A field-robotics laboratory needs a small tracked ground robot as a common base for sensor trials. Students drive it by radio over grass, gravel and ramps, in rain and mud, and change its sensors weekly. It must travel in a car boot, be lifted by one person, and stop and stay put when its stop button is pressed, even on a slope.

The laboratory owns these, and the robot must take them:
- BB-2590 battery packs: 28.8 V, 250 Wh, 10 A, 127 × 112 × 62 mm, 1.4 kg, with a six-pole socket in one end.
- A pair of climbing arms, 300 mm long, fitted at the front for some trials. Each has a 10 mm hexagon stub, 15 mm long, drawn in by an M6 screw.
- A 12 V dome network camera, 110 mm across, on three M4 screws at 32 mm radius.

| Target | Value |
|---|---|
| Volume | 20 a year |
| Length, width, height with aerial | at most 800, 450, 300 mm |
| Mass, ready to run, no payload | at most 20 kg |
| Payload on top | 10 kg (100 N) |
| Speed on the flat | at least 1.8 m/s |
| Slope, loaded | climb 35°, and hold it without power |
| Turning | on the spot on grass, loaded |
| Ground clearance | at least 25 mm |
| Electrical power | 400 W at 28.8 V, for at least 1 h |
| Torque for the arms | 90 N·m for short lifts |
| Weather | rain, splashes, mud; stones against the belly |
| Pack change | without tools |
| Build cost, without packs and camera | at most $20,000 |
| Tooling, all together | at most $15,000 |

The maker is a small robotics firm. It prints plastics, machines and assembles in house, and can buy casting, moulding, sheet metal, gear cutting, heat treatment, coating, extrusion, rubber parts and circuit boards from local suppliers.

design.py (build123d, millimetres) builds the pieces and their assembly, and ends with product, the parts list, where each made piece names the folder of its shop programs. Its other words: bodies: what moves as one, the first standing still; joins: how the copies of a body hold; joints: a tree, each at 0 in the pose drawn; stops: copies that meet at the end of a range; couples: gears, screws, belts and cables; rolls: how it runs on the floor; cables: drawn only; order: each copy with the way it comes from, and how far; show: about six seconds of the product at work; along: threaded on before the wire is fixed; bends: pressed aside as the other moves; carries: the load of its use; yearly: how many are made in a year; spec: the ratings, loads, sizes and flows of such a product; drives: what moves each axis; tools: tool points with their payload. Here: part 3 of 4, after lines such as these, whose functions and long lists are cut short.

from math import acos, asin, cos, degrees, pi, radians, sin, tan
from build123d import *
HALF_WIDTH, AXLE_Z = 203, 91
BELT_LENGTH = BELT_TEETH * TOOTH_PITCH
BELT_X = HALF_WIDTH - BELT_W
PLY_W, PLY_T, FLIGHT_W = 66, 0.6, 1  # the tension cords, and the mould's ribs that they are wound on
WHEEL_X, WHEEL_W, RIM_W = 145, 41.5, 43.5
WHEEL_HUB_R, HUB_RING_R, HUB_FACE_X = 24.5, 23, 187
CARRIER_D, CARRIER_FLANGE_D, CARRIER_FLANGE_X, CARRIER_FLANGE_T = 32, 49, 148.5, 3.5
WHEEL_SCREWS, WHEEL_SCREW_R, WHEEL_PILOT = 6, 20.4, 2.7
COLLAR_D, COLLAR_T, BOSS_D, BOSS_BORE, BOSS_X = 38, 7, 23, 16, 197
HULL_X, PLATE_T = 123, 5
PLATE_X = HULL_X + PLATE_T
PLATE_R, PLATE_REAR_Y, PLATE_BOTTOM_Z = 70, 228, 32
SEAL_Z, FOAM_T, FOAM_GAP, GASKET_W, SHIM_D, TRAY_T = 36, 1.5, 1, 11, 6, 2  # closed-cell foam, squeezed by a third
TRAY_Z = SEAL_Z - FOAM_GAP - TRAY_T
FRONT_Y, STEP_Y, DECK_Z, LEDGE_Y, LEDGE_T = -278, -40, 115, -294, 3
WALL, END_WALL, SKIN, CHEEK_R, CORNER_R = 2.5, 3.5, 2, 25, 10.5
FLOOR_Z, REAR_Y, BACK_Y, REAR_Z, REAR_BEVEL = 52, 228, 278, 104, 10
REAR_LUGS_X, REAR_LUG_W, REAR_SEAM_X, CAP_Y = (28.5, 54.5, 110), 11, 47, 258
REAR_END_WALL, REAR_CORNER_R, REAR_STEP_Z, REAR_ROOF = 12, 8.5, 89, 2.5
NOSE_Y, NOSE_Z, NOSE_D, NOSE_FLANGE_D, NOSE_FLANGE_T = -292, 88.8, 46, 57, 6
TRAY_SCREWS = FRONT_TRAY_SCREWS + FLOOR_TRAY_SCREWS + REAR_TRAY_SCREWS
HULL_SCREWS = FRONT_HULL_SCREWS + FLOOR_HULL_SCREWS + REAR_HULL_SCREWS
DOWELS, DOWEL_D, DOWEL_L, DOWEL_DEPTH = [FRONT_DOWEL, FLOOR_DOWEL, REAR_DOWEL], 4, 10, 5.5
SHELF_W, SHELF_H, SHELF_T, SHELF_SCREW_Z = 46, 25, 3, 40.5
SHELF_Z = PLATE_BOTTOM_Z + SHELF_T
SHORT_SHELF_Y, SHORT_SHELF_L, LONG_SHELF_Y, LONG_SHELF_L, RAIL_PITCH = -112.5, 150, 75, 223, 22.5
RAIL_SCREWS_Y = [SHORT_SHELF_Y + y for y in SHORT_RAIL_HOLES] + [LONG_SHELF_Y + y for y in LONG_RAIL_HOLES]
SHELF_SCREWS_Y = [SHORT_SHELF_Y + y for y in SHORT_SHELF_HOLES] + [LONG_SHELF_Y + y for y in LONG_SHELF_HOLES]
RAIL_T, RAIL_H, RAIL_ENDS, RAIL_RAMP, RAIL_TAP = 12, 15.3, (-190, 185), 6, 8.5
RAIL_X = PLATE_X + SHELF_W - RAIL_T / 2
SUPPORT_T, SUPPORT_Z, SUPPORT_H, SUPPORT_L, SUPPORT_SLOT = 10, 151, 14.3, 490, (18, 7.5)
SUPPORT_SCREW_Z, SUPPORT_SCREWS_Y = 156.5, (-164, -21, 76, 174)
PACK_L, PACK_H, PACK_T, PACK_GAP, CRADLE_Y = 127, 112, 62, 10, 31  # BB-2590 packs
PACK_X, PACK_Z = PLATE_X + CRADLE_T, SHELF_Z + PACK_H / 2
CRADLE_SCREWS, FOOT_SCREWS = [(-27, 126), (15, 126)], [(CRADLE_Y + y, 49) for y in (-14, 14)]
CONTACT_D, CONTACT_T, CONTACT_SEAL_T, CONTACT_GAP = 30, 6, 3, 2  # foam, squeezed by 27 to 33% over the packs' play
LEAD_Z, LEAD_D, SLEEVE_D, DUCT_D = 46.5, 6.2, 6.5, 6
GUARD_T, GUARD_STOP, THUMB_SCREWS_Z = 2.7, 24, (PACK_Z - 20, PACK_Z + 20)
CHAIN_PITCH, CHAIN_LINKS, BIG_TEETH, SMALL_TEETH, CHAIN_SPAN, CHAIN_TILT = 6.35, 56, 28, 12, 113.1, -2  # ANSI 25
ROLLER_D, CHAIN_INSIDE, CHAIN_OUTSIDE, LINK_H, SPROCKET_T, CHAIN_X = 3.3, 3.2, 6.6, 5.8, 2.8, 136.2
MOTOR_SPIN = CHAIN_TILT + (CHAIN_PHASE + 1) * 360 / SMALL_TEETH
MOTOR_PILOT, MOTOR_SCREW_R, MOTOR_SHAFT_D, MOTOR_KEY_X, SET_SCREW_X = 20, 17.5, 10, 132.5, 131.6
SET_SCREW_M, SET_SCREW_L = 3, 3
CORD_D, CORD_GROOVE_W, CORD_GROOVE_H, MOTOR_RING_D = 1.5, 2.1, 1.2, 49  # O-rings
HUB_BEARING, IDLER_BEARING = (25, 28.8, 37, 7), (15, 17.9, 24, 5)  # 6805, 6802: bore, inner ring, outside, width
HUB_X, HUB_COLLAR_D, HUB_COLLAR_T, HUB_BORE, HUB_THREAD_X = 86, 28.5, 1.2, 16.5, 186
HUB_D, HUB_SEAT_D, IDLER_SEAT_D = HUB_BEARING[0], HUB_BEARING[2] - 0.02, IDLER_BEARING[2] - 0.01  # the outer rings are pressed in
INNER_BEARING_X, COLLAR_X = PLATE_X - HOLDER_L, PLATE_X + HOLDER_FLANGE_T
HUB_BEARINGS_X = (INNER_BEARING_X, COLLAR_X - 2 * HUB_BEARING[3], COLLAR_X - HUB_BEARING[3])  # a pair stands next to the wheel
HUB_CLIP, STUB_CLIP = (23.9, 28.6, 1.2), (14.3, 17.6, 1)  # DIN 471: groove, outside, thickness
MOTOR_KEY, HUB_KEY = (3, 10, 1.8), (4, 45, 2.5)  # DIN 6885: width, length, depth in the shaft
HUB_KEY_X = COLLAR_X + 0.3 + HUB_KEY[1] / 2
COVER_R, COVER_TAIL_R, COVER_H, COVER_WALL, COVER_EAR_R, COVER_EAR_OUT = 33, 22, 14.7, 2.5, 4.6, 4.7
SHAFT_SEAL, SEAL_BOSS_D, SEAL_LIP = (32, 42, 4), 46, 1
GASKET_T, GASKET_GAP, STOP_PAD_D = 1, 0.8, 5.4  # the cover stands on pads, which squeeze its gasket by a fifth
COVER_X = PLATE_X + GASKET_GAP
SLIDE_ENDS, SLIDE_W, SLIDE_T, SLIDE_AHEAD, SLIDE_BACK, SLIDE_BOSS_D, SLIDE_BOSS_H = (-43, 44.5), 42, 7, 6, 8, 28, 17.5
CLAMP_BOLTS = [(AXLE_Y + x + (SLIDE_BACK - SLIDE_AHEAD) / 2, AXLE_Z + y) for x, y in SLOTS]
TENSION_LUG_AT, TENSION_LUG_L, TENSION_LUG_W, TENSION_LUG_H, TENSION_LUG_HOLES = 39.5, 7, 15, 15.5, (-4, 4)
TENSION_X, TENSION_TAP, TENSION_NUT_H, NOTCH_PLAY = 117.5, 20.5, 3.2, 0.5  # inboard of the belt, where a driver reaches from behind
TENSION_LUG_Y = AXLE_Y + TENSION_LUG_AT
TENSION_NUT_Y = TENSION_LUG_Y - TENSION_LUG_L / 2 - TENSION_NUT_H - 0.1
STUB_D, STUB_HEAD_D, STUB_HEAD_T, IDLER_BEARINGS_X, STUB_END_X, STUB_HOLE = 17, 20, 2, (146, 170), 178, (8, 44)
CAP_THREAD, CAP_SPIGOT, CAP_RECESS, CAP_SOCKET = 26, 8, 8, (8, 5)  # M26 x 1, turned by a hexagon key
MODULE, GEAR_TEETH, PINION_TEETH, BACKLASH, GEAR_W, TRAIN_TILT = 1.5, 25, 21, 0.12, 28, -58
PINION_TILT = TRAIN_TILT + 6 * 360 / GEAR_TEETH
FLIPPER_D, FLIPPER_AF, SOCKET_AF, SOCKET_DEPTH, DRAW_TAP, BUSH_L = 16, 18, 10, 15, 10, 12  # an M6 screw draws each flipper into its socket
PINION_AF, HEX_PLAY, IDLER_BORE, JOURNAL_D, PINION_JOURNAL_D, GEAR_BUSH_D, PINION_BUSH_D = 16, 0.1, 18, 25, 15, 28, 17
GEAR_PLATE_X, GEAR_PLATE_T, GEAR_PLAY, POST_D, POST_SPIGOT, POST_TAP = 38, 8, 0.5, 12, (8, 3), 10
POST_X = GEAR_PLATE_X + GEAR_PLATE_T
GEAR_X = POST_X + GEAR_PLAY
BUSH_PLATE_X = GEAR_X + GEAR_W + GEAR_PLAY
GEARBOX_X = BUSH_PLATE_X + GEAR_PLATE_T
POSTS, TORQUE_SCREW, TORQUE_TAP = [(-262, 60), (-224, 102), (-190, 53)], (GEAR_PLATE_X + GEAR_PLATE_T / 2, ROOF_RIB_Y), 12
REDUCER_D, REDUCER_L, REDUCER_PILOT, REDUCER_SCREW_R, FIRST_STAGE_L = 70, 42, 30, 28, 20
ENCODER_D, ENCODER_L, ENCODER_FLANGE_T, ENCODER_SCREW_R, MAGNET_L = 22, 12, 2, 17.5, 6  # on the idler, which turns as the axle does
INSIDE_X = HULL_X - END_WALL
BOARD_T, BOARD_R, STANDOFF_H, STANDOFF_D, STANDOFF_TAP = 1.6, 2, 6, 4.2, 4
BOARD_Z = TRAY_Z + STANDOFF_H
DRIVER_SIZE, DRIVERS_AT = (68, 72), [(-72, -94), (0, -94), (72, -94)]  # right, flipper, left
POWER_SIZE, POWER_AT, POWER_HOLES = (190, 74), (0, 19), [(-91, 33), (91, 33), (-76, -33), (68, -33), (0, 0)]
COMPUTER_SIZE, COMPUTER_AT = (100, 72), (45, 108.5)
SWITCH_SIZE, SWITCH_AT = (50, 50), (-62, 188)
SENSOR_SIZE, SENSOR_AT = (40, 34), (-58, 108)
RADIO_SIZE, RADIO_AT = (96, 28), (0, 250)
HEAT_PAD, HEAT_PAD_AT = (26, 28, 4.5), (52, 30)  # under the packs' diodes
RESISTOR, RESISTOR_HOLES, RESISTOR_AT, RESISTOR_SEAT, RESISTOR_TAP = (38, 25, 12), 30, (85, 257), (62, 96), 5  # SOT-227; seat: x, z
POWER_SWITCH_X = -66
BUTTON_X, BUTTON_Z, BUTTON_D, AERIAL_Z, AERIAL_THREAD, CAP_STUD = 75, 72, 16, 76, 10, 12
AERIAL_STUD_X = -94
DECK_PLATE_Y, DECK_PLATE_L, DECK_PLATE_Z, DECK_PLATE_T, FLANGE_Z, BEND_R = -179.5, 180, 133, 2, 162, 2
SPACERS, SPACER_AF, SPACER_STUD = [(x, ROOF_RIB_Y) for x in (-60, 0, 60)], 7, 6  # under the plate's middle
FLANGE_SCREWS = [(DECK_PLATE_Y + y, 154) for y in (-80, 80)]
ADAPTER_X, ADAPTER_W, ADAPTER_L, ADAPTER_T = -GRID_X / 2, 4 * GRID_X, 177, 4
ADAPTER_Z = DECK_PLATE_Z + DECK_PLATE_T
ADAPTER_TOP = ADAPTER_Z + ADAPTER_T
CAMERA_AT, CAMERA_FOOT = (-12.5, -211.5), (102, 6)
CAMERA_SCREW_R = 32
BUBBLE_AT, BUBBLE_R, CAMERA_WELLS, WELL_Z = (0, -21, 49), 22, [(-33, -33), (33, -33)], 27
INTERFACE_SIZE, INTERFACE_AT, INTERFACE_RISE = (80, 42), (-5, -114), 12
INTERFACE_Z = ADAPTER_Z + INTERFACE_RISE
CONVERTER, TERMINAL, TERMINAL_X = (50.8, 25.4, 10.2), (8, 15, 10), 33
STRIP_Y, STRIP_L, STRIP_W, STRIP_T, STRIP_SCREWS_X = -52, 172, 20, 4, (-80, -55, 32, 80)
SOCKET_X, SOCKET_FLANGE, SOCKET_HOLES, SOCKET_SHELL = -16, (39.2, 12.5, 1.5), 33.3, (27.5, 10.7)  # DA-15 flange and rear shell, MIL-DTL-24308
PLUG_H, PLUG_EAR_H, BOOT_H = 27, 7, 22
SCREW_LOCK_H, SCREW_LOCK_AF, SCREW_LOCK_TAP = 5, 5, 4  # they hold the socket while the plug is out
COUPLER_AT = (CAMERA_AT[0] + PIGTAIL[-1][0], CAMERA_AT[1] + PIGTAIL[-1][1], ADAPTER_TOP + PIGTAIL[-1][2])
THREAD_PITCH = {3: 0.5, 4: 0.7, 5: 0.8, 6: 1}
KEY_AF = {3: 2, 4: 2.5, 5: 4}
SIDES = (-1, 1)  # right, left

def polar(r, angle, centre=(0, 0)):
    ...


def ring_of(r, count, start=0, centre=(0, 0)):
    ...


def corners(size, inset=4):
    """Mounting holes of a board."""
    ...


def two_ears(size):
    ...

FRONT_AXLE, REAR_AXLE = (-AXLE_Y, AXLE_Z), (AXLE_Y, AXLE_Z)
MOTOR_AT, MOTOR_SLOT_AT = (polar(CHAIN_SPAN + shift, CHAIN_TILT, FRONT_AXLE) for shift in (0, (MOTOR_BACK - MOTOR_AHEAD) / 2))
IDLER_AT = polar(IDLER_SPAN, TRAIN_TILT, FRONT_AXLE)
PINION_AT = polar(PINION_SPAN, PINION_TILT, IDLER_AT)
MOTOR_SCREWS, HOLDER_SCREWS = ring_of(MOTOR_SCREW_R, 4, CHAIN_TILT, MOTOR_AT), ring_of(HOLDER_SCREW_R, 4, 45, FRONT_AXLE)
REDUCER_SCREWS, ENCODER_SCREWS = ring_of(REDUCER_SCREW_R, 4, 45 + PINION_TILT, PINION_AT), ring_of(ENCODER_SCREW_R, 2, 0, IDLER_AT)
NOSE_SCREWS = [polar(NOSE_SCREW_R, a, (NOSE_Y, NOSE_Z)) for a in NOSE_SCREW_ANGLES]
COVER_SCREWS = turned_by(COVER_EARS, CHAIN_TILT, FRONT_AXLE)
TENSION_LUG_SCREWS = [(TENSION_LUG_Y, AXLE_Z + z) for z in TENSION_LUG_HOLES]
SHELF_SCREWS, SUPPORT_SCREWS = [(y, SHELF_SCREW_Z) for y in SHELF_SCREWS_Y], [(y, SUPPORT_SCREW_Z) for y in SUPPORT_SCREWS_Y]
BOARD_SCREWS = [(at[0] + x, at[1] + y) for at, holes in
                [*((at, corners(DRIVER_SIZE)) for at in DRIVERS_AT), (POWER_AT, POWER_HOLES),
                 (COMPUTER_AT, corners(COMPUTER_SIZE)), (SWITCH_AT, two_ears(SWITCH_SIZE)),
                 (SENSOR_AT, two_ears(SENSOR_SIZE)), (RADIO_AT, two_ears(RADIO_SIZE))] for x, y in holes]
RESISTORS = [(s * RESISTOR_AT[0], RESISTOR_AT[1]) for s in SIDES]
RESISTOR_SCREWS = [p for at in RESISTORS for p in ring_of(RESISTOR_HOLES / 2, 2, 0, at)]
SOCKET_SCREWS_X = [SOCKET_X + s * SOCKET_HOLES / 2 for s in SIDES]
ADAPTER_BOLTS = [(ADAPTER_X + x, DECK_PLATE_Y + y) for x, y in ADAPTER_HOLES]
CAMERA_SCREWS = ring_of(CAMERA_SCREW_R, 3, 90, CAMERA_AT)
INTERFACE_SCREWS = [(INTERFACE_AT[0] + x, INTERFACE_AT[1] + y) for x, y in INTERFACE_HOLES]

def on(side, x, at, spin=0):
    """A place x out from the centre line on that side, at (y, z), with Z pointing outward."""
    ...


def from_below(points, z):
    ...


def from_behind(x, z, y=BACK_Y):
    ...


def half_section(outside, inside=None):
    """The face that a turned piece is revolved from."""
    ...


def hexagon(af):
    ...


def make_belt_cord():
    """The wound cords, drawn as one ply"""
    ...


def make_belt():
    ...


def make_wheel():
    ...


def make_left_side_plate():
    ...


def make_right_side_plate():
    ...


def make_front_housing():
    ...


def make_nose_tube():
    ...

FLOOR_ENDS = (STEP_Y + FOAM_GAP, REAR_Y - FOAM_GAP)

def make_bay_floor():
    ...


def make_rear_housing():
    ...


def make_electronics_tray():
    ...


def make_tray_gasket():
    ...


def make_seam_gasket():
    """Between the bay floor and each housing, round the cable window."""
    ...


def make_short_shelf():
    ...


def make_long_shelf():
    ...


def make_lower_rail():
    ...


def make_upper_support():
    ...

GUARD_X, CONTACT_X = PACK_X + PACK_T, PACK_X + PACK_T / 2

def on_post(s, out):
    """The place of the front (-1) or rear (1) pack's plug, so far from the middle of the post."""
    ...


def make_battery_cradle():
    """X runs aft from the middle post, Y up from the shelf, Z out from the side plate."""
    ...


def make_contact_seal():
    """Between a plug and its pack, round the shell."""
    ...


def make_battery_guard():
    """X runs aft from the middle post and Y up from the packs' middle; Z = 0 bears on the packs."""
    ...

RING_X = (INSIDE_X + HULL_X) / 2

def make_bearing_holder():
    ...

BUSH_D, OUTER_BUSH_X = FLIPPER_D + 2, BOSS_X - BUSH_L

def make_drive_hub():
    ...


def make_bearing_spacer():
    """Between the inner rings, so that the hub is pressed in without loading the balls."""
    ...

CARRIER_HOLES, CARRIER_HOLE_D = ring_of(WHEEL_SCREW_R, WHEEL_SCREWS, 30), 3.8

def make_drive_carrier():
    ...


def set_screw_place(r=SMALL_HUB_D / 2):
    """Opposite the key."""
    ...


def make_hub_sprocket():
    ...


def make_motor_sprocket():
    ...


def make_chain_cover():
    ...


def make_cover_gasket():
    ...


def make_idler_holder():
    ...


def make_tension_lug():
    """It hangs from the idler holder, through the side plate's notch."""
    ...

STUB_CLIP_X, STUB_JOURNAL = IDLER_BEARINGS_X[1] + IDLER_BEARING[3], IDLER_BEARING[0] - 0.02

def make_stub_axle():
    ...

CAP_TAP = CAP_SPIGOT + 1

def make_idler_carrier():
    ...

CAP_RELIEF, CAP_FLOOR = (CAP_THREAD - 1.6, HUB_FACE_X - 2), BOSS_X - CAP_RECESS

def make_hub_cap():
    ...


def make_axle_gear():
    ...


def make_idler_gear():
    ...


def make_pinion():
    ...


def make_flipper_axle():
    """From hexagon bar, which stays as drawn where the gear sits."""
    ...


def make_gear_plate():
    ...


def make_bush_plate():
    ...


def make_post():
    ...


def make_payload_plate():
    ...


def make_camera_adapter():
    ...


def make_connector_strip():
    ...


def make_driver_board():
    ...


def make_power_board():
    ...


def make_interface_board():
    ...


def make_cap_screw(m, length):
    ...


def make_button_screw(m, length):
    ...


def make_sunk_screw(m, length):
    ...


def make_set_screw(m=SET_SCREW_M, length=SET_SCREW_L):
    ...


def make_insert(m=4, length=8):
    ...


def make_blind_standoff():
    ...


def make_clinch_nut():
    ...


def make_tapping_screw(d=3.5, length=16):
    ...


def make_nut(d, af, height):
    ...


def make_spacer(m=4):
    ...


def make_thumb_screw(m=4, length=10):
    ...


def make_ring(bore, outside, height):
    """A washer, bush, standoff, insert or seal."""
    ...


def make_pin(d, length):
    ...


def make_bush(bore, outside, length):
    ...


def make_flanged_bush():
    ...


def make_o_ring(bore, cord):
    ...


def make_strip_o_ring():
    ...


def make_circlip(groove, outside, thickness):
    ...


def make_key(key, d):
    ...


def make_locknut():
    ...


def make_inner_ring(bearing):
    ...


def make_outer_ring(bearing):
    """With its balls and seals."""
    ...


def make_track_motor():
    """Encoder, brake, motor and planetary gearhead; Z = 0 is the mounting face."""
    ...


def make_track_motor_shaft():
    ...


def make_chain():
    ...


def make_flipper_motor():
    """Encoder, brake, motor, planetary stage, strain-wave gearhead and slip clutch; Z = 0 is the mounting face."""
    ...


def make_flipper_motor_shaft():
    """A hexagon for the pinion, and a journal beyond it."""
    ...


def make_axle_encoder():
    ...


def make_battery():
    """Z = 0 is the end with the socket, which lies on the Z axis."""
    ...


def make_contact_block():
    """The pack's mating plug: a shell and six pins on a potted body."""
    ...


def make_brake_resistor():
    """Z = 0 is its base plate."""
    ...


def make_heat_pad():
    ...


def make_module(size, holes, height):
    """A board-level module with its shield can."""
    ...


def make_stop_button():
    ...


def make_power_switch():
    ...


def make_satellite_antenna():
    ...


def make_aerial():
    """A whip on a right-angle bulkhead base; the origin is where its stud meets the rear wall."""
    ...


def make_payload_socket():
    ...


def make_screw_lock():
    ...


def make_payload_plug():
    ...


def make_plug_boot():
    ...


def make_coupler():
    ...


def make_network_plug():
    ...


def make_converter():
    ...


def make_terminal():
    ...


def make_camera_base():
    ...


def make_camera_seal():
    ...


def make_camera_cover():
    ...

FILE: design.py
def make_camera_cover_screw():
    """Its head, in a well of the cover."""
    with BuildPart() as head:
        revolve(half_section([(6, 0), (6, 1.5), (4.5, 2.5)]), Axis.Z)
        extrude(Pos(0, 0, 2.5) * hexagon(KEY_AF[3]), -1.2, mode=Mode.SUBTRACT)
    return head.part


def make_camera_bubble():
    with BuildPart() as bubble:
        Sphere(BUBBLE_R)
        split(bisect_by=Plane.XY.offset(-0.8 * BUBBLE_R))
    return bubble.part


# ================================================================ assembly
PLUG_Z = DECK_Z + STRIP_T + SOCKET_FLANGE[2]
CONTACT_FACE = PACK_GAP / 2 - CONTACT_GAP


def both(x, *places, spin=0):
    """The same places on the right side and then on the left."""
    return [on(s, x, p, spin) for s in SIDES for p in places]


def flat_on_both(x, thickness, at, spin=0):
    """Places for a flat piece that lies the same way round on both sides, from x outward."""
    return [on(1, -x - thickness, at, spin), on(1, x, at, spin)]


# Gaskets and O-rings are drawn at their free thickness in the gap that squeezes them
if __name__ == "__main__":
    belt, wheel, chain, short_shelf, long_shelf = make_belt(), make_wheel(), make_chain(), make_short_shelf(), make_long_shelf()
    holder, hub, drive_carrier, idler_carrier = make_bearing_holder(), make_drive_hub(), make_drive_carrier(), make_idler_carrier()
    cover, cover_gasket, slide, lug = make_chain_cover(), make_cover_gasket(), make_idler_holder(), make_tension_lug()
    rail, support, stub, cap, post = make_lower_rail(), make_upper_support(), make_stub_axle(), make_hub_cap(), make_post()
    seam, driver, hub_sprocket, motor_sprocket = make_seam_gasket(), make_driver_board(), make_hub_sprocket(), make_motor_sprocket()
    sunk_3x8, sunk_3x10, sunk_3x14, sunk_3x20 = (make_sunk_screw(3, length) for length in (8, 10, 14, 20))
    sunk_4x8, sunk_4x10, sunk_4x12, sunk_5x16 = (make_sunk_screw(m, length) for m, length in ((4, 8), (4, 10), (4, 12), (5, 16)))
    button_3x5, button_3x8, button_3x14 = (make_button_screw(3, length) for length in (5, 8, 14))
    cap_3x10, cap_3x12, cap_4x6, cap_4x12 = (make_cap_screw(m, length) for m, length in ((3, 10), (3, 12), (4, 6), (4, 12)))
    tapping, standoff, dowel, cord = make_tapping_screw(), make_blind_standoff(), make_pin(DOWEL_D, DOWEL_L), make_belt_cord()
    hub_bearings = [p for x in HUB_BEARINGS_X for p in both(x, FRONT_AXLE)]
    idler_bearings = [p for x in IDLER_BEARINGS_X for p in both(x, REAR_AXLE)]
    gear_bushes = [on(1, x, at) for x in (GEAR_PLATE_X, BUSH_PLATE_X) for at in (FRONT_AXLE, IDLER_AT)]
    wheel_screws = [p * Location((*q, CARRIER_FLANGE_X), (180, 0, 0)) for p in both(0, FRONT_AXLE, REAR_AXLE) for q in CARRIER_HOLES]
    coupler = on(-1, -COUPLER_AT[0], COUPLER_AT[1:], 180)
    camera = Pos(*CAMERA_AT, ADAPTER_TOP)
    interface = Pos(*INTERFACE_AT, INTERFACE_Z + BOARD_T)

    assembly = Compound(children=[
        Location() * make_front_housing(),  # Front housing-1
        Location() * make_bay_floor(),  # Bay floor-1
        Location() * make_rear_housing(),  # Rear housing-1
        on(1, 0, (NOSE_Y, NOSE_Z)) * make_nose_tube(),  # Nose tube-1
        on(1, -HULL_X, (0, 0)) * make_right_side_plate(),  # Right side plate-1
        on(1, HULL_X, (0, 0)) * make_left_side_plate(),  # Left side plate-1
        *[Location((0, y, SEAL_Z), (90, 0, 0)) * seam for y in (FLOOR_ENDS[0], FLOOR_ENDS[1] + FOAM_T)],  # Seam gasket
        *[p * dowel for p in both(HULL_X - DOWEL_DEPTH, *DOWELS)],  # Dowel
        *[p * sunk_4x10 for p in both(PLATE_X, *HULL_SCREWS)],  # Hull screw
        *[p * sunk_3x14 for p in both(PLATE_X, *NOSE_SCREWS)],  # Nose screw
        Pos(0, 0, SEAL_Z - (FOAM_GAP + FOAM_T) / 2) * make_tray_gasket(),  # Tray gasket-1
        *[Pos(*p, SEAL_Z - FOAM_GAP) * make_ring(3, SHIM_D, FOAM_GAP) for p in TRAY_SCREWS],  # Tray shim
        Pos(0, 0, TRAY_Z) * make_electronics_tray(),  # Electronics tray-1
        *[p * button_3x8 for p in from_below(TRAY_SCREWS, TRAY_Z)],  # Tray screw

        *[p * belt for p in both(BELT_X, (0, AXLE_Z))],  # Belt
        *[p * cord for p in both(BELT_X, (0, AXLE_Z))],  # Belt cord
        *[p * wheel for p in both(WHEEL_X, FRONT_AXLE, REAR_AXLE)],  # Wheel
        *[p * tapping for p in wheel_screws],  # Wheel screw
        *[Location((s * PLATE_X, SHORT_SHELF_Y, PLATE_BOTTOM_Z), (0, 0, 90 - 90 * s)) * short_shelf for s in SIDES],  # Short shelf
        *[Location((s * PLATE_X, LONG_SHELF_Y, PLATE_BOTTOM_Z), (0, 0, 90 - 90 * s)) * long_shelf for s in SIDES],  # Long shelf
        *[p * sunk_4x8 for p in both(PLATE_X + SHELF_T, *SHELF_SCREWS)],  # Shelf screw
        *[on(-1, -s * RAIL_X - RAIL_T / 2, (0, PLATE_BOTTOM_Z)) * rail for s in SIDES],  # Lower rail
        *[Pos(s * RAIL_X, y, SHELF_Z) * sunk_3x10 for s in SIDES for y in RAIL_SCREWS_Y],  # Rail screw
        *[p * support for p in flat_on_both(PLATE_X, SUPPORT_T, (0, SUPPORT_Z))],  # Upper support
        *[p * button_3x14 for p in both(PLATE_X + SUPPORT_T, *SUPPORT_SCREWS)],  # Support screw

        *[p * make_track_motor() for p in both(HULL_X, MOTOR_AT, spin=CHAIN_TILT)],  # Track motor
        *[p * make_track_motor_shaft() for p in both(HULL_X, MOTOR_AT, spin=MOTOR_SPIN)],  # Track motor shaft
        *[p * make_ring(3.2, 7, 0.5) for p in both(PLATE_X, *MOTOR_SCREWS)],  # Motor washer
        *[p * cap_3x12 for p in both(PLATE_X + 0.5, *MOTOR_SCREWS)],  # Motor screw
        *[p * make_o_ring(MOTOR_RING_D, CORD_D) for p in both(HULL_X - CORD_GROOVE_H / 2, MOTOR_SLOT_AT)],  # Motor O-ring
        *[p * motor_sprocket for p in both(0, MOTOR_AT, spin=MOTOR_SPIN)],  # Motor sprocket
        *[p * make_key(MOTOR_KEY, MOTOR_SHAFT_D) for p in both(MOTOR_KEY_X, MOTOR_AT, spin=MOTOR_SPIN)],  # Motor key
        *[p * set_screw_place(MOTOR_SHAFT_D / 2 + SET_SCREW_L) * make_set_screw() for p in both(0, MOTOR_AT, spin=MOTOR_SPIN)],  # Set screw
        *[on(1, s * CHAIN_X, FRONT_AXLE, CHAIN_TILT) * chain for s in SIDES],  # Chain
        *[p * hub_sprocket for p in both(0, FRONT_AXLE)],  # Hub sprocket
        *[p * holder for p in both(0, FRONT_AXLE)],  # Bearing holder
        *[p * sunk_3x8 for p in both(COLLAR_X, *HOLDER_SCREWS)],  # Holder screw
        *[p * make_o_ring(39.5, CORD_D) for p in both(RING_X, FRONT_AXLE)],  # Holder O-ring
        *[p * make_outer_ring(HUB_BEARING) for p in hub_bearings],  # Hub bearing outer
        *[p * make_inner_ring(HUB_BEARING) for p in hub_bearings],  # Hub bearing inner
        *[p * make_bearing_spacer() for p in both(0, FRONT_AXLE)],  # Bearing spacer
        *[p * hub for p in both(0, FRONT_AXLE)],  # Drive hub
        *[p * make_circlip(*HUB_CLIP) for p in both(INNER_BEARING_X - HUB_CLIP[2], FRONT_AXLE)],  # Hub circlip
        *[p * make_key(HUB_KEY, HUB_D) for p in both(HUB_KEY_X, FRONT_AXLE)],  # Hub key
        *[p * drive_carrier for p in both(0, FRONT_AXLE)],  # Drive carrier
        *[p * make_locknut() for p in both(HUB_FACE_X, FRONT_AXLE)],  # Locknut
        *[p * cover_gasket for p in both(PLATE_X - (GASKET_T - GASKET_GAP) / 2, FRONT_AXLE, spin=CHAIN_TILT)],  # Cover gasket
        *[p * cover for p in both(COVER_X, FRONT_AXLE, spin=CHAIN_TILT)],  # Chain cover
        *[p * make_ring(*SHAFT_SEAL) for p in both(COVER_X + COVER_H - SEAL_LIP - SHAFT_SEAL[2], FRONT_AXLE)],  # Shaft seal
        *[p * sunk_3x20 for p in both(COVER_X + COVER_H, *COVER_SCREWS)],  # Cover screw

        *[p * slide for p in both(PLATE_X, REAR_AXLE)],  # Idler holder
        *[p * stub for p in both(0, REAR_AXLE)],  # Stub axle
        *[p * make_ring(4.3, 9, 0.8) for p in both(PLATE_X + SLIDE_T, *CLAMP_BOLTS)],  # Clamp washer
        *[p * cap_4x12 for p in both(PLATE_X + SLIDE_T + 0.8, *CLAMP_BOLTS)],  # Clamp bolt
        *[p * lug for p in both(PLATE_X, (TENSION_LUG_Y, AXLE_Z))],  # Tension lug
        *[p * sunk_3x14 for p in both(PLATE_X + SLIDE_T, *TENSION_LUG_SCREWS)],  # Lug screw

        *[from_behind(s * TENSION_X, AXLE_Z, TENSION_LUG_Y + TENSION_LUG_L / 2) * make_cap_screw(4, 30) for s in SIDES],  # Tension screw
        *[from_behind(s * TENSION_X, AXLE_Z, TENSION_NUT_Y) * make_nut(4, 7, TENSION_NUT_H) for s in SIDES],  # Tension nut
        *[p * make_outer_ring(IDLER_BEARING) for p in idler_bearings],  # Idler bearing outer
        *[p * make_inner_ring(IDLER_BEARING) for p in idler_bearings],  # Idler bearing inner
        *[p * idler_carrier for p in both(0, REAR_AXLE)],  # Idler carrier
        *[p * make_circlip(*STUB_CLIP) for p in both(STUB_CLIP_X, REAR_AXLE)],  # Stub circlip
        *[p * cap for p in both(0, REAR_AXLE)],  # Hub cap

        on(1, 0, FRONT_AXLE, TRAIN_TILT) * make_flipper_axle(),  # Flipper axle-1
        on(1, GEAR_X, FRONT_AXLE, TRAIN_TILT) * make_axle_gear(),  # Axle gear-1
        on(1, GEAR_X, IDLER_AT, TRAIN_TILT) * make_idler_gear(),  # Idler gear-1
        on(1, GEAR_X, PINION_AT, PINION_TILT) * make_pinion(),  # Pinion-1
        on(1, GEAR_PLATE_X, FRONT_AXLE) * make_gear_plate(),  # Gear plate-1
        on(1, BUSH_PLATE_X, FRONT_AXLE) * make_bush_plate(),  # Bush plate-1
        *[p * make_bush(JOURNAL_D, GEAR_BUSH_D, GEAR_PLATE_T) for p in gear_bushes],  # Plate bush
        on(1, BUSH_PLATE_X, PINION_AT) * make_bush(PINION_JOURNAL_D, PINION_BUSH_D, GEAR_PLATE_T),  # Pinion bush-1
        *[on(1, 0, p) * post for p in POSTS],  # Post
        *[on(s, s * x, p) * sunk_4x12 for s, x in zip(SIDES, (GEAR_PLATE_X, GEARBOX_X)) for p in POSTS],  # Post screw
        Pos(*TORQUE_SCREW, DECK_Z) * make_sunk_screw(4, 30),  # Torque screw-1
        on(1, GEAR_PLATE_X, PINION_AT, PINION_TILT) * make_flipper_motor(),  # Flipper motor-1
        on(1, GEAR_PLATE_X, PINION_AT, PINION_TILT) * make_flipper_motor_shaft(),  # Flipper motor shaft-1
        *[on(1, POST_X, p) * sunk_5x16 for p in REDUCER_SCREWS],  # Reducer screw
        on(1, GEARBOX_X - GEAR_PLAY - MAGNET_L, IDLER_AT) * make_pin(IDLER_BORE - 0.06, MAGNET_L),  # Encoder magnet-1
        on(1, GEARBOX_X, IDLER_AT) * make_axle_encoder(),  # Axle encoder-1
        *[on(1, GEARBOX_X + ENCODER_FLANGE_T, p) * button_3x8 for p in ENCODER_SCREWS],  # Encoder screw
        *[p * make_flanged_bush() for p in both(HUB_X, FRONT_AXLE)],  # Inner bush
        *[p * make_bush(FLIPPER_D, BUSH_D, BUSH_L) for p in both(OUTER_BUSH_X, FRONT_AXLE)],  # Outer bush
        *[p * make_o_ring(FLIPPER_D, 1.2) for p in both(OUTER_BUSH_X - 0.9, FRONT_AXLE)],  # Axle O-ring

        on(1, INSIDE_X, (CRADLE_Y, LEAD_Z)) * make_ring(5, SLEEVE_D, END_WALL + PLATE_T + SHELF_T),  # Lead grommet-1
        on(1, PLATE_X, (CRADLE_Y, SHELF_Z)) * make_battery_cradle(),  # Battery cradle-1
        *[on(1, PACK_X, p) * sunk_3x10 for p in CRADLE_SCREWS + FOOT_SCREWS],  # Cradle screw
        *[on_post(s, CONTACT_FACE) * make_contact_block() for s in SIDES],  # Contact block
        *[on_post(s, CONTACT_FACE) * make_contact_seal() for s in SIDES],  # Contact seal
        *[on_post(s, PACK_GAP / 2) * make_battery() for s in SIDES],  # Battery
        *[on(1, GUARD_X - 0.2, (CRADLE_Y, z)) * make_insert() for z in THUMB_SCREWS_Z],  # Bar insert
        on(1, GUARD_X, (CRADLE_Y, PACK_Z)) * make_battery_guard(),  # Battery guard-1
        *[on(1, GUARD_X + GUARD_T, (CRADLE_Y, z)) * make_thumb_screw() for z in THUMB_SCREWS_Z],  # Thumb screw

        *[Pos(*p, TRAY_Z) * standoff for p in BOARD_SCREWS],  # Standoff
        *[Pos(*p, BOARD_Z + BOARD_T) * button_3x5 for p in BOARD_SCREWS],  # Board screw
        *[Pos(*p, BOARD_Z) * driver for p in DRIVERS_AT],  # Driver board
        Pos(*POWER_AT, BOARD_Z) * make_power_board(),  # Power board-1
        Pos(*HEAT_PAD_AT, (TRAY_Z + TRAY_T + BOARD_Z) / 2) * make_heat_pad(),  # Heat pad-1
        Pos(*COMPUTER_AT, BOARD_Z) * make_module(COMPUTER_SIZE, corners(COMPUTER_SIZE), 8),  # Computer-1
        Pos(*SWITCH_AT, BOARD_Z) * make_module(SWITCH_SIZE, two_ears(SWITCH_SIZE), 7),  # Network switch-1
        Pos(*SENSOR_AT, BOARD_Z) * make_module(SENSOR_SIZE, two_ears(SENSOR_SIZE), 7),  # Attitude sensor-1
        Pos(*RADIO_AT, BOARD_Z) * make_module(RADIO_SIZE, two_ears(RADIO_SIZE), 18),  # Radio-1
        Pos(0, CAP_Y, REAR_Z) * make_satellite_antenna(),  # Satellite antenna-1
        Location((0, CAP_Y, REAR_Z - REAR_ROOF), (180, 0, 0)) * make_nut(CAP_STUD, 16, 3),  # Antenna nut-1
        Pos(AERIAL_STUD_X, BACK_Y, AERIAL_Z) * make_aerial(),  # Aerial-1
        from_behind(AERIAL_STUD_X, AERIAL_Z, BACK_Y - WALL - 3) * make_nut(AERIAL_THREAD, 14, 3),  # Aerial nut-1
        from_behind(BUTTON_X, BUTTON_Z) * make_stop_button(),  # Stop button-1
        from_behind(POWER_SWITCH_X, BUTTON_Z) * make_power_switch(),  # Power switch-1
        *[from_behind(x, BUTTON_Z, BACK_Y - WALL - 3) * make_nut(BUTTON_D, 19, 3) for x in (BUTTON_X, POWER_SWITCH_X)],  # Button nut
        *[p * make_brake_resistor() for p in from_below(RESISTORS, RESISTOR_SEAT[1])],  # Brake resistor
        *[p * cap_4x6 for p in from_below(RESISTOR_SCREWS, RESISTOR_SEAT[1] - 2)],  # Resistor screw

        Pos(SOCKET_X, STRIP_Y, DECK_Z - CORD_GROOVE_H / 2) * make_strip_o_ring(),  # Strip O-ring-1
        Pos(0, STRIP_Y, DECK_Z) * make_connector_strip(),  # Connector strip-1
        *[Pos(x, STRIP_Y, DECK_Z + STRIP_T) * cap_3x10 for x in STRIP_SCREWS_X],  # Strip screw
        Pos(SOCKET_X, STRIP_Y, DECK_Z + STRIP_T) * make_payload_socket(),  # Payload socket-1
        *[Pos(x, STRIP_Y, PLUG_Z) * make_screw_lock() for x in SOCKET_SCREWS_X],  # Screw lock
        Pos(SOCKET_X, STRIP_Y, PLUG_Z) * make_payload_plug(),  # Payload plug-1
        Pos(SOCKET_X, STRIP_Y, PLUG_Z + PLUG_H) * make_plug_boot(),  # Plug boot-1
        *[Pos(x, STRIP_Y, PLUG_Z + PLUG_EAR_H) * make_cap_screw(3, 5) for x in SOCKET_SCREWS_X],  # Plug screw
        *[Pos(*p, DECK_Z) * make_spacer() for p in SPACERS],  # Plate spacer
        Pos(0, DECK_PLATE_Y, DECK_PLATE_Z) * make_payload_plate(),  # Payload plate-1
        *[on(-s, DECK_PLATE_T - HULL_X, p) * cap_4x6 for s in SIDES for p in FLANGE_SCREWS],  # Flange screw
        Pos(ADAPTER_X, DECK_PLATE_Y, ADAPTER_Z) * make_camera_adapter(),  # Camera adapter-1
        *[Pos(*p, ADAPTER_TOP) * make_ring(5.3, 10, 1) for p in ADAPTER_BOLTS],  # Adapter washer
        *[Pos(*p, ADAPTER_TOP + 1) * make_cap_screw(5, 10) for p in ADAPTER_BOLTS],  # Adapter bolt
        *[p * make_clinch_nut() for p in from_below(ADAPTER_BOLTS, DECK_PLATE_Z)],  # Adapter nut
        camera * make_camera_base(),  # Camera base-1
        camera * make_camera_seal(),  # Camera seal-1
        camera * make_camera_cover(),  # Camera cover-1
        *[camera * Pos(*p, WELL_Z) * make_camera_cover_screw() for p in CAMERA_WELLS],  # Camera cover screw
        camera * Pos(*BUBBLE_AT) * make_camera_bubble(),  # Camera bubble-1
        *[p * sunk_4x10 for p in from_below(CAMERA_SCREWS, ADAPTER_Z)],  # Camera screw
        *[Pos(*p, ADAPTER_Z) * make_ring(3, STANDOFF_D, INTERFACE_RISE) for p in INTERFACE_SCREWS],  # Interface standoff
        Pos(*INTERFACE_AT, INTERFACE_Z) * make_interface_board(),  # Interface board-1
        *[Pos(*p, INTERFACE_Z + BOARD_T) * button_3x5 for p in INTERFACE_SCREWS],  # Interface screw
        interface * make_converter(),  # Converter-1
        *[interface * Pos(s * TERMINAL_X, 0) * make_terminal() for s in SIDES],  # Terminal
        coupler * make_coupler(),  # Coupler-1
        coupler * make_network_plug(),  # Network plug-1
    ])


# ================================================================ product
def made(folder, material, finish, **more):
    return {"folder": folder, "material": material, "finish": finish, **more}


def bought(name, finish=None, grams=None, **more):
    given = {"bought": name, "finish": finish, "grams": grams, **more}
    return {word: value for word, value in given.items() if value is not None}


def thread(d, pitch, start, end, male=False):
    return {"male": male, "d": d, "pitch": pitch, "from": list(start), "to": list(end)}


def taps(m, places, z0, z1):
    return [thread(m, THREAD_PITCH[m], (*p, z0), (*p, z1)) for p in places]


def copies(name, count, first=1):
    return [f"{name}-{k}" for k in range(first, first + count)]


def share(name, count, n):
    """The copies of side n (1 right, 2 left) of a piece that stands count times on each side."""
    return copies(name, count, (n - 1) * count + 1)


ALUMINIUM, SHEET_ALUMINIUM, GEAR_STEEL = "aluminium 6061-T6", "aluminium 5052-H32", "case-hardening steel 16MnCr5"
HULL_FINISH, DARK_FINISH = "#c9bfb8 anodised aluminium", "#2a2826 anodised aluminium"
MOTOR = "brushless DC motor 24 V 150 W with Hall sensors, thermistor, encoder and spring-applied brake 12 V 0.4 N m"
TRACK_MOTOR = f"{MOTOR}, on a 42 mm planetary gearhead 15:1"
FLIPPER_MOTOR = f"{MOTOR}, on a size 20 strain wave gearhead 360:1 with slip clutch and hexagon output"
CAMERA = "mini dome network camera 110 mm, 12 V 6 W"
PLUG = "D-sub DA-15 plug with metal backshell and boot"
BLACK_SCREWS = ("Adapter bolt", "Adapter washer", "Set screw", "Dowel", "Reducer screw", "Post screw", "Torque screw")

PIECES = {
    "Front housing": made("front_housing", ALUMINIUM, HULL_FINISH),
    "Bay floor": made("bay_floor", ALUMINIUM, "#e2d8d2 anodised aluminium"),
    "Rear housing": made("rear_housing", ALUMINIUM, HULL_FINISH,
                         threads=[thread(4, THREAD_PITCH[4], (s * TENSION_X, BACK_Y, AXLE_Z), (s * TENSION_X, BACK_Y - TENSION_TAP, AXLE_Z)) for s in SIDES]),
    "Nose tube": made("nose_tube", ALUMINIUM, "#5c3a22 anodised aluminium"),
    "Right side plate": made("right_side_plate", ALUMINIUM, HULL_FINISH),
    "Left side plate": made("left_side_plate", ALUMINIUM, HULL_FINISH),
    "Electronics tray": made("electronics_tray", SHEET_ALUMINIUM, HULL_FINISH),
    "Tray gasket": made("tray_gasket", "foam", "black rubber"),  # every foam piece is closed-cell EPDM
    "Seam gasket": made("seam_gasket", "foam", "black rubber"),
    "Belt": made("belt", "TPU", "#d8c49c plastic"),  # 55 Shore D, moulded over its cords
    "Wheel": made("wheel", "PA12", "#1d1b1a plastic"),
    "Short shelf": made("short_shelf", "aluminium 6063-T6", HULL_FINISH),
    "Long shelf": made("long_shelf", "aluminium 6063-T6", HULL_FINISH),
    "Lower rail": made("lower_rail", "acetal (POM)", "#b9804f plastic"),
    "Upper support": made("upper_support", "acetal (POM)", "#3a2c20 plastic"),
    "Bearing holder": made("bearing_holder", ALUMINIUM, HULL_FINISH),
    "Drive hub": made("drive_hub", "aluminium 7075-T6", DARK_FINISH),
    "Bearing spacer": made("bearing_spacer", ALUMINIUM, "aluminium"),
    "Drive carrier": made("drive_carrier", ALUMINIUM, DARK_FINISH),
    "Hub sprocket": made("hub_sprocket", "steel C45", "blackened steel"),
    "Motor sprocket": made("motor_sprocket", "steel C45", "blackened steel"),
    "Chain cover": made("chain_cover", ALUMINIUM, DARK_FINISH),
    "Cover gasket": made("cover_gasket", "rubber NBR", "black rubber"),
    "Idler holder": made("idler_holder", ALUMINIUM, DARK_FINISH),
    "Tension lug": made("tension_lug", ALUMINIUM, DARK_FINISH),
    "Stub axle": made("stub_axle", "stainless steel 303", "stainless steel"),
    "Idler carrier": made("idler_carrier", ALUMINIUM, DARK_FINISH, threads=[thread(CAP_THREAD, 1, (0, 0, HUB_FACE_X), (0, 0, HUB_FACE_X - CAP_TAP))]),
    "Hub cap": made("hub_cap", ALUMINIUM, DARK_FINISH, threads=[thread(CAP_THREAD, 1, (0, 0, CAP_RELIEF[1]), (0, 0, HUB_FACE_X - CAP_SPIGOT), male=True)]),
    "Flipper axle": made("flipper_axle", "alloy steel 42CrMo4", "blackened steel"),
    "Axle gear": made("axle_gear", GEAR_STEEL, "steel"),
    "Idler gear": made("idler_gear", GEAR_STEEL, "steel"),
    "Pinion": made("pinion", GEAR_STEEL, "steel"),
    "Gear plate": made("gear_plate", ALUMINIUM, "aluminium"),
    "Bush plate": made("bush_plate", ALUMINIUM, "aluminium"),
    "Post": made("post", ALUMINIUM, "aluminium"),
    "Battery cradle": made("battery_cradle", "PA12", "#1d1b1a plastic"),
    "Contact seal": made("contact_seal", "foam", "black rubber"),
    "Battery guard": made("battery_guard", "PA12", "#1d1b1a plastic"),
    "Connector strip": made("connector_strip", ALUMINIUM, "#55524f anodised aluminium"),
    "Payload plate": made("payload_plate", SHEET_ALUMINIUM, "aluminium"),
    "Camera adapter": made("camera_adapter", SHEET_ALUMINIUM, "#56603f paint"),
    "Driver board": made("driver_board", "FR4", "green"),
    "Power board": made("power_board", "FR4", "green"),
    "Interface board": made("interface_board", "FR4", "black"),

    "Track motor": bought(TRACK_MOTOR, "blackened steel", 620, threads=taps(3, ring_of(MOTOR_SCREW_R, 4), 0, -8)),
    "Track motor shaft": bought(TRACK_MOTOR, "steel", 15),
    "Flipper motor": bought(FLIPPER_MOTOR, "blackened steel", 950, threads=taps(5, ring_of(REDUCER_SCREW_R, 4, 45), 0, -10)),
    "Flipper motor shaft": bought(FLIPPER_MOTOR, "steel", 130),
    "Axle encoder": bought("absolute magnetic shaft-end encoder 22 mm, 5 V, PWM output", "aluminium", 12),
    "Encoder magnet": bought("diametric encoder magnet in an aluminium plug 18x6", "aluminium", 5),
    "Chain": bought(f"roller chain ANSI 25, {CHAIN_LINKS} links", "blackened steel", 49),
    "Belt cord": bought(f"aramid tension cord {PLY_T} mm, wound endless to {BELT_LENGTH:g} x {PLY_W}", "#c9b25a plastic", 60, flexible=True),
    "Hub bearing outer": bought("BEARING 6805"), "Hub bearing inner": bought("BEARING 6805"),
    "Idler bearing outer": bought("BEARING 6802"), "Idler bearing inner": bought("BEARING 6802"),
    "Shaft seal": bought("radial shaft seal 32x42x4 NBR", "black rubber", 5, material="rubber NBR"),
    "Motor O-ring": bought("ORING 49x1.5"), "Holder O-ring": bought("ORING 39.5x1.5"), "Axle O-ring": bought("ORING 16x1.2"),
    "Strip O-ring": bought("O-ring 30x1.5 NBR, laid oval", "black rubber", 0.2, material="rubber NBR"),
    "Tray shim": bought("shim ring DIN 988 3x6x1", "stainless steel", 0.2),
    "Standoff": bought("blind self-clinching standoff M3x6", "stainless steel", 0.5, threads=taps(3, [(0, 0)], STANDOFF_H, STANDOFF_H - STANDOFF_TAP)),
    "Inner bush": bought("flanged plain bush 16x18x12", "bronze", 6, material="sintered bronze"),
    "Outer bush": bought("plain bush 16x18x12", "bronze", 5, material="sintered bronze"),
    "Plate bush": bought("plain bush 25x28x8", "bronze", 7, material="sintered bronze"),
    "Pinion bush": bought("plain bush 15x17x8", "bronze", 3, material="sintered bronze"),
    "Hub circlip": bought("circlip DIN 471 25x1.2", "blackened steel", 2, material="spring steel", flexible=True),
    "Stub circlip": bought("circlip DIN 471 15x1", "blackened steel", 0.6, material="spring steel", flexible=True),
    "Hub key": bought("parallel key DIN 6885 A 4x4x45", "steel", 6),
    "Motor key": bought("parallel key DIN 6885 A 3x3x10", "steel", 0.7),
    "Locknut": bought("slotted locknut KM5 M25x1.5", "blackened steel", 28, threads=[thread(HUB_D, 1.5, (0, 0, 0), (0, 0, COLLAR_T))]),
    "Plate spacer": bought("hexagon spacer M4x18 with stud", "aluminium", 2, threads=[thread(4, 0.7, (0, 0, 0), (0, 0, -SPACER_STUD), male=True)]),
    "Tension screw": bought("socket cap screw A2 M4x30, threaded to the head", "stainless steel", 4, threads=[thread(4, 0.7, (0, 0, 0), (0, 0, -30), male=True)]),
    "Thumb screw": bought("knurled screw DIN 653 M4x10 with locking patch", "stainless steel", 6, threads=[thread(4, 0.7, (0, 0, 0), (0, 0, -10), male=True)]),
    "Battery": bought("lithium-ion pack BB-2590, 28.8 V 250 Wh, with protection circuit and thermistor", "#8a7c5c plastic", 1400),
    "Lead grommet": bought("sealing sleeve grommet 5 x 6.5 x 11.5", "black rubber", 0.3, material="rubber EPDM"),
    "Contact block": bought("BB-2590 mating plug, six poles, 10 A, potted, its two sections linked in series", "black plastic", 9),
    "Brake resistor": bought("thick-film power resistor SOT-227, 10 ohm 200 W", "black plastic", 30),
    "Heat pad": bought("self-adhesive thermal gap pad 3 W/mK, 4.5 thick", "#8fa3b8 plastic", 9, material="silicone"),
    "Computer": bought("single-board computer module 5 V 5 W, with RS-485, Ethernet and satellite receiver", "aluminium", 70),
    "Network switch": bought("Ethernet switch module, 3 ports, 5 V 1 W", "aluminium", 15),
    "Attitude sensor": bought("attitude and heading sensor module 5 V 0.2 W", "#a02020 paint", 15),
    "Radio": bought("2.4 GHz Ethernet radio module 12 V 5 W", "aluminium", 60),
    "Satellite antenna": bought("GPS antenna 32 mm, stud mount M12x1", "#cfc8c2 plastic", 18, threads=[thread(CAP_STUD, 1, (0, 0, 0), (0, 0, -9), male=True)]),
    "Antenna nut": bought("panel nut M12x1", "nickel", 2, threads=[thread(CAP_STUD, 1, (0, 0, 0), (0, 0, 3))]),
    "Aerial": bought("flexible 2.4 GHz whip aerial on a right-angle bulkhead base M10x1", "#8f8055 plastic", 60,
                     threads=[thread(AERIAL_THREAD, 1, (0, 0, 0), (0, -9, 0), male=True)]),
    "Aerial nut": bought("panel nut M10x1", "nickel", 2, threads=[thread(AERIAL_THREAD, 1, (0, 0, 0), (0, 0, 3))]),
    **{name: bought(f"latching {kind} switch 16 mm, IP67, 36 V 3 A", finish, 18, threads=[thread(BUTTON_D, 1, (0, 0, 0), (0, 0, -12), male=True)])
       for name, kind, finish in (("Stop button", "stop", "#c0281e plastic"), ("Power switch", "push", "stainless steel"))},
    "Button nut": bought("panel nut M16x1", "nickel", 3, threads=[thread(BUTTON_D, 1, (0, 0, 0), (0, 0, 3))]),
    "Payload socket": bought("sealed D-sub DA-15 panel socket, 5 A", "nickel", 12),  # its flange gasket is left undrawn
    "Screw lock": bought("D-sub female screw lock M3", "nickel", 1, threads=[thread(3, 0.5, (0, 0, 0), (0, 0, -SCREW_LOCK_H), male=True),
                                                                             *taps(3, [(0, 0)], SCREW_LOCK_H, SCREW_LOCK_H - SCREW_LOCK_TAP)]),
    "Payload plug": bought(PLUG, "nickel", 30), "Plug boot": bought(PLUG, "black plastic", 3),
    "Coupler": bought(CAMERA, "white plastic", 9),
    "Network plug": bought("RJ45 plug with boot", "#2f6fd0 plastic", 3),
    "Converter": bought("DC/DC converter module TEN 20-2412WIN, 9 to 36 V in, 12 V 20 W out", "#23252c plastic", 27),
    "Terminal": bought("screw terminal block, 3 ways, 5 mm pitch", "#4fb67c plastic", 4),
    "Camera base": bought(CAMERA, "white paint", 250, threads=taps(4, ring_of(CAMERA_SCREW_R, 3, 90), 0, 9)),
    "Camera seal": bought(CAMERA, "#3a3a3a plastic", 5), "Camera cover": bought(CAMERA, "white plastic", 100),
    "Camera bubble": bought(CAMERA, "#15172b plastic", 40), "Camera cover screw": bought(CAMERA, "stainless steel", 0.4),
    **{name: bought(size, "blackened steel" if name in BLACK_SCREWS else "stainless steel" if size.startswith(("ISO", "TAPPING")) else None)
       for size, names in {
        "ISO10642 M3x8": ["Holder screw"], "ISO10642 M3x10": ["Rail screw", "Cradle screw"], "ISO10642 M3x14": ["Nose screw", "Lug screw"],
        "ISO10642 M3x20": ["Cover screw"], "ISO10642 M4x8": ["Shelf screw"], "ISO10642 M4x10": ["Hull screw", "Camera screw"],
        "ISO10642 M4x12": ["Post screw"], "ISO10642 M4x30": ["Torque screw"], "ISO10642 M5x16": ["Reducer screw"],
        "ISO7380 M3x5": ["Board screw", "Interface screw"], "ISO7380 M3x8": ["Tray screw", "Encoder screw"], "ISO7380 M3x14": ["Support screw"],
        "ISO4762 M3x5": ["Plug screw"], "ISO4762 M3x10": ["Strip screw"], "ISO4762 M3x12": ["Motor screw"],
        "ISO4762 M4x6": ["Flange screw", "Resistor screw"], "ISO4762 M4x12": ["Clamp bolt"],
        "ISO4762 M5x10": ["Adapter bolt"], "ISO7089 M3": ["Motor washer"],
        "ISO4026 M3x3": ["Set screw"], "TAPPING 3.5x16": ["Wheel screw"], "ISO2338 4x10": ["Dowel"], "ISO7089 M4": ["Clamp washer"],
        "ISO7089 M5": ["Adapter washer"], "CLINCH M5": ["Adapter nut"], "INSERT M4x8": ["Bar insert"], "ISO4032 M4": ["Tension nut"],
        "STANDOFF M3x12": ["Interface standoff"]}.items() for name in names},
}

BODIES, JOINTS, COUPLES, STOPS, DRIVES = {"hull": []}, [], [], [], []
# Every screw in metal and both locknuts go in with removable thread locker, and the side plates are bedded on sealant; neither is listed
JOINS = [*[[f"Plate bush-{k}", "Gear plate-1" if k < 3 else "Bush plate-1", "press"] for k in range(1, 5)],
         ["Pinion bush-1", "Bush plate-1", "press"], ["Encoder magnet-1", "Idler gear-1", "glue"],
         ["Bay floor-1", "Lead grommet-1", "press"], ["Network plug-1", "Coupler-1", "snap"],
         *[["Battery cradle-1", name, "press"] for name in copies("Bar insert", 2)],  # knurled, and melted in
         *[["Battery cradle-1", name, "glue"] for name in copies("Contact block", 2)],
         ["Seam gasket-1", "Bay floor-1", "glue"], ["Seam gasket-2", "Bay floor-1", "glue"], ["Heat pad-1", "Electronics tray-1", "glue"],  # self-adhesive
         *[[f"Contact seal-{k}", f"Contact block-{k}", "glue"] for k in (1, 2)],  # self-adhesive
         # these three kinds are self-clinching: the sheet flows into their groove
         *[[name, "Payload plate-1", "press"] for name in copies("Adapter nut", 4)],
         *[[name, "Electronics tray-1", "press"] for name in copies("Standoff", len(BOARD_SCREWS))],
         *[[name, "Camera adapter-1", "press"] for name in copies("Interface standoff", 4)],
         *[[name, "Interface board-1", "solder"] for name in ("Converter-1", "Terminal-1", "Terminal-2")]]


def hinge(name, moves, at, x=0, carrier="hull"):
    return {"name": name, "type": "hinge", "on": carrier, "moves": moves, "at": [x, *at], "axis": [1, 0, 0]}


for n, s, hand in ((1, -1, "right"), (2, 1, "left")):
    front, rear, middle = 2 * n - 1, 2 * n, s * (WHEEL_X + WHEEL_W / 2)
    hub_races = (n, n + 2, n + 4)
    BODIES[f"{hand} drive wheel"] = [f"Wheel-{front}", *share("Wheel screw", WHEEL_SCREWS, front), *[f"Hub bearing inner-{k}" for k in hub_races],
                                     *[f"{name}-{n}" for name in ("Drive hub", "Hub sprocket", "Hub key", "Drive carrier", "Locknut", "Hub circlip",
                                                                  "Bearing spacer", "Inner bush", "Outer bush", "Axle O-ring")]]
    BODIES[f"{hand} motor shaft"] = [f"{name}-{n}" for name in ("Track motor shaft", "Motor key", "Motor sprocket", "Set screw")]
    BODIES[f"{hand} slide"] = [f"Idler bearing inner-{n + 2}", *share("Lug screw", 2, n),
                               *[f"{name}-{n}" for name in ("Idler holder", "Tension lug", "Stub axle", "Stub circlip", "Idler bearing inner")]]
    BODIES[f"{hand} tension screw"] = [f"Tension screw-{n}", f"Tension nut-{n}"]
    BODIES[f"{hand} idler wheel"] = [f"Wheel-{rear}", *share("Wheel screw", WHEEL_SCREWS, rear), f"Idler bearing outer-{n + 2}",
                                     *[f"{name}-{n}" for name in ("Idler carrier", "Hub cap", "Idler bearing outer")]]
    turns = 360 / THREAD_PITCH[4]
    JOINTS += [hinge(f"{hand} track", f"{hand} drive wheel", FRONT_AXLE, middle),
               hinge(f"{hand} motor", f"{hand} motor shaft", MOTOR_AT, s * HULL_X),
               {"name": f"{hand} tension", "type": "slide", "on": "hull", "moves": f"{hand} slide", "at": [s * PLATE_X, *REAR_AXLE], "axis": [0, 1, 0],
                "range": [-SLIDE_AHEAD, SLIDE_BACK], "holds_by": [share("Clamp washer", 4, n)[0], f"Idler holder-{n}"]},
               {"name": f"{hand} tension screw", "type": "hinge", "on": f"{hand} slide", "moves": f"{hand} tension screw", "axis": [0, 1, 0],
                "at": [s * TENSION_X, TENSION_LUG_Y, AXLE_Z], "range": [-SLIDE_AHEAD * turns, SLIDE_BACK * turns]},
               hinge(f"{hand} idler", f"{hand} idler wheel", REAR_AXLE, middle, f"{hand} slide")]
    STOPS += [{"joint": f"{hand} tension", "at": -SLIDE_AHEAD, "between": [f"Idler holder-{n}", share("Clamp bolt", 4, n)[0]]},
              {"joint": f"{hand} tension", "at": SLIDE_BACK, "between": [f"Idler holder-{n}", share("Clamp bolt", 4, n)[1]]}]
    # chain and belt run round their wheels, though they are listed with the hull
    COUPLES += [{"follows": f"{hand} motor", "drive": f"{hand} track", "between": [f"Motor sprocket-{n}", f"Hub sprocket-{n}"], "belt": f"Chain-{n}",
                 "ratio": BIG_TEETH / SMALL_TEETH},
                {"follows": f"{hand} idler", "drive": f"{hand} track", "between": [f"Wheel-{rear}", f"Wheel-{front}"], "belt": f"Belt-{n}"},
                {"follows": f"{hand} tension", "drive": f"{hand} tension screw", "ratio": 1 / turns, "between": ["Rear housing-1", f"Tension screw-{n}"]}]
    DRIVES += [{"joint": f"{hand} track", "by": [f"Track motor-{n}", f"Track motor shaft-{n}"], "rated": 5.2, "peak": 12.4, "speed": 1490, "brake": True}]
    # the hub's journals are k5, drawn at their nominal size
    JOINS += [*[[f"Hub bearing outer-{k}", f"Bearing holder-{n}", "press"] for k in hub_races],
              *[[f"Hub bearing inner-{k}", f"Drive hub-{n}", "press"] for k in hub_races],
              *[[f"Idler bearing outer-{k}", f"Idler carrier-{n}", "press"] for k in (n, n + 2)],
              *[[f"{a}-{n}", f"{b}-{n}", "press"] for a, b in (("Inner bush", "Drive hub"), ("Outer bush", "Drive hub"), ("Hub key", "Drive hub"),
                                                               ("Motor key", "Track motor shaft"),
                                                               ("Shaft seal", "Chain cover"), ("Stub axle", "Idler holder"))],
              [f"Hub circlip-{n}", f"Drive hub-{n}", "snap"], [f"Stub circlip-{n}", f"Stub axle-{n}", "snap"],
              [f"Tension nut-{n}", f"Tension screw-{n}", "glue"],  # permanent thread locker
              [f"Belt-{n}", f"Belt cord-{n}", "overmould"],
              *[[name, member, "press"] for name, member in zip(share("Dowel", len(DOWELS), n), ("Front housing-1", "Bay floor-1", "Rear housing-1"))]]

BODIES |= {"flipper axle": ["Flipper axle-1", "Axle gear-1"], "idler gear": ["Idler gear-1", "Encoder magnet-1"], "pinion": ["Flipper motor shaft-1", "Pinion-1"]}
JOINTS += [hinge("flipper axle", "flipper axle", FRONT_AXLE), hinge("idler gear", "idler gear", IDLER_AT, GEAR_X + GEAR_W / 2),
           hinge("pinion", "pinion", PINION_AT, GEAR_X + GEAR_W / 2)]
COUPLES += [{"follows": "idler gear", "drive": "flipper axle", "ratio": -1, "between": ["Idler gear-1", "Axle gear-1"]},
            {"follows": "pinion", "drive": "idler gear", "ratio": -GEAR_TEETH / PINION_TEETH, "between": ["Pinion-1", "Idler gear-1"]}]
# The same motor through 428:1 at 60% gives 110 N m at the 16 A limit; the gearhead sets the rating. Its clutch slips at 127 N m, under a blow
DRIVES += [{"joint": "flipper axle", "by": ["Flipper motor-1", "Flipper motor shaft-1"], "rated": 26, "peak": 110, "speed": 113, "brake": True}]


# ---------------------------------------------------------------- order of assembly
ABOVE, BELOW, BEHIND = [0, 0, 1], [0, 0, -1], [0, 1, 0]


def put(names, way=None, travel=30):
    step = {"put": [names] if isinstance(names, str) else names}
    return step | {"from": way, "travel": travel} if way else step


def group(name, *steps):
    return {"group": name, "steps": list(steps)}


def bearing(name, k):
    return [f"{name} outer-{k}", f"{name} inner-{k}"]


def side_frame(n, s, hand):
    out = [s, 0, 0]
    return [put(share("Dowel", len(DOWELS), n), out), put(f"Motor O-ring-{n}", out),
            group(f"{hand} motor", put([f"Track motor-{n}", f"Track motor shaft-{n}"]), put(f"Motor key-{n}", [0, *polar(1, MOTOR_SPIN)], 10)),
            group(f"{hand} side", put(f"{hand.title()} side plate-1"), put(f"@{hand} motor", [-s, 0, 0]),
                  put(share("Motor washer", 4, n), out), put(share("Motor screw", 4, n), out)),
            put(f"@{hand} side", out, 140), put(share("Hull screw", len(HULL_SCREWS), n), out), put(share("Nose screw", len(NOSE_SCREWS), n), out)]

def running_gear(n, s, hand):
    out, inward = [s, 0, 0], [-s, 0, 0]
    return [group(f"{hand} hub", put(f"Drive hub-{n}"), put(f"Inner bush-{n}", inward), put(f"Axle O-ring-{n}", out), put(f"Outer bush-{n}", out),
                  put(f"Hub key-{n}", BEHIND)),
            group(f"{hand} cartridge", put(f"Bearing holder-{n}"), put(bearing("Hub bearing", n), inward), put(f"Bearing spacer-{n}", out, 40),
                  put(bearing("Hub bearing", n + 2), out), put(bearing("Hub bearing", n + 4), out),
                  put(f"@{hand} hub", out, 60), put(f"Hub circlip-{n}", inward), put(f"Holder O-ring-{n}", inward)),
            put(f"@{hand} cartridge", out, 120), put(share("Holder screw", 4, n), out),
            put(f"Hub sprocket-{n}", out, 80), put(f"Motor sprocket-{n}", out), put(f"Set screw-{n}", [0, *polar(-1, MOTOR_SPIN)]),
            {"put": [f"Chain-{n}"], "in_place": "opened"},  # at its connecting link
            put(f"Cover gasket-{n}", out, 80),
            group(f"{hand} cover", put(f"Chain cover-{n}"), put(f"Shaft seal-{n}", inward)),
            put(f"@{hand} cover", out, 80), put(share("Cover screw", len(COVER_SCREWS), n), out),
            group(f"{hand} slide", put(f"Idler holder-{n}"), put(f"Stub axle-{n}", inward, 60), put(f"Tension lug-{n}", inward), put(share("Lug screw", 2, n), out)),
            put(f"@{hand} slide", out), put(share("Clamp washer", 4, n), out), put(share("Clamp bolt", 4, n), out),
            put(f"Tension nut-{n}", ABOVE), put(f"Tension screw-{n}", BEHIND, 40),
            put([f"Short shelf-{n}", f"Long shelf-{n}"], out), put(share("Shelf screw", len(SHELF_SCREWS_Y), n), out),
            put(f"Lower rail-{n}", BELOW, 12), put(share("Rail screw", len(RAIL_SCREWS_Y), n), ABOVE),
            put(f"Upper support-{n}", out), put(share("Support screw", len(SUPPORT_SCREWS_Y), n), out)]
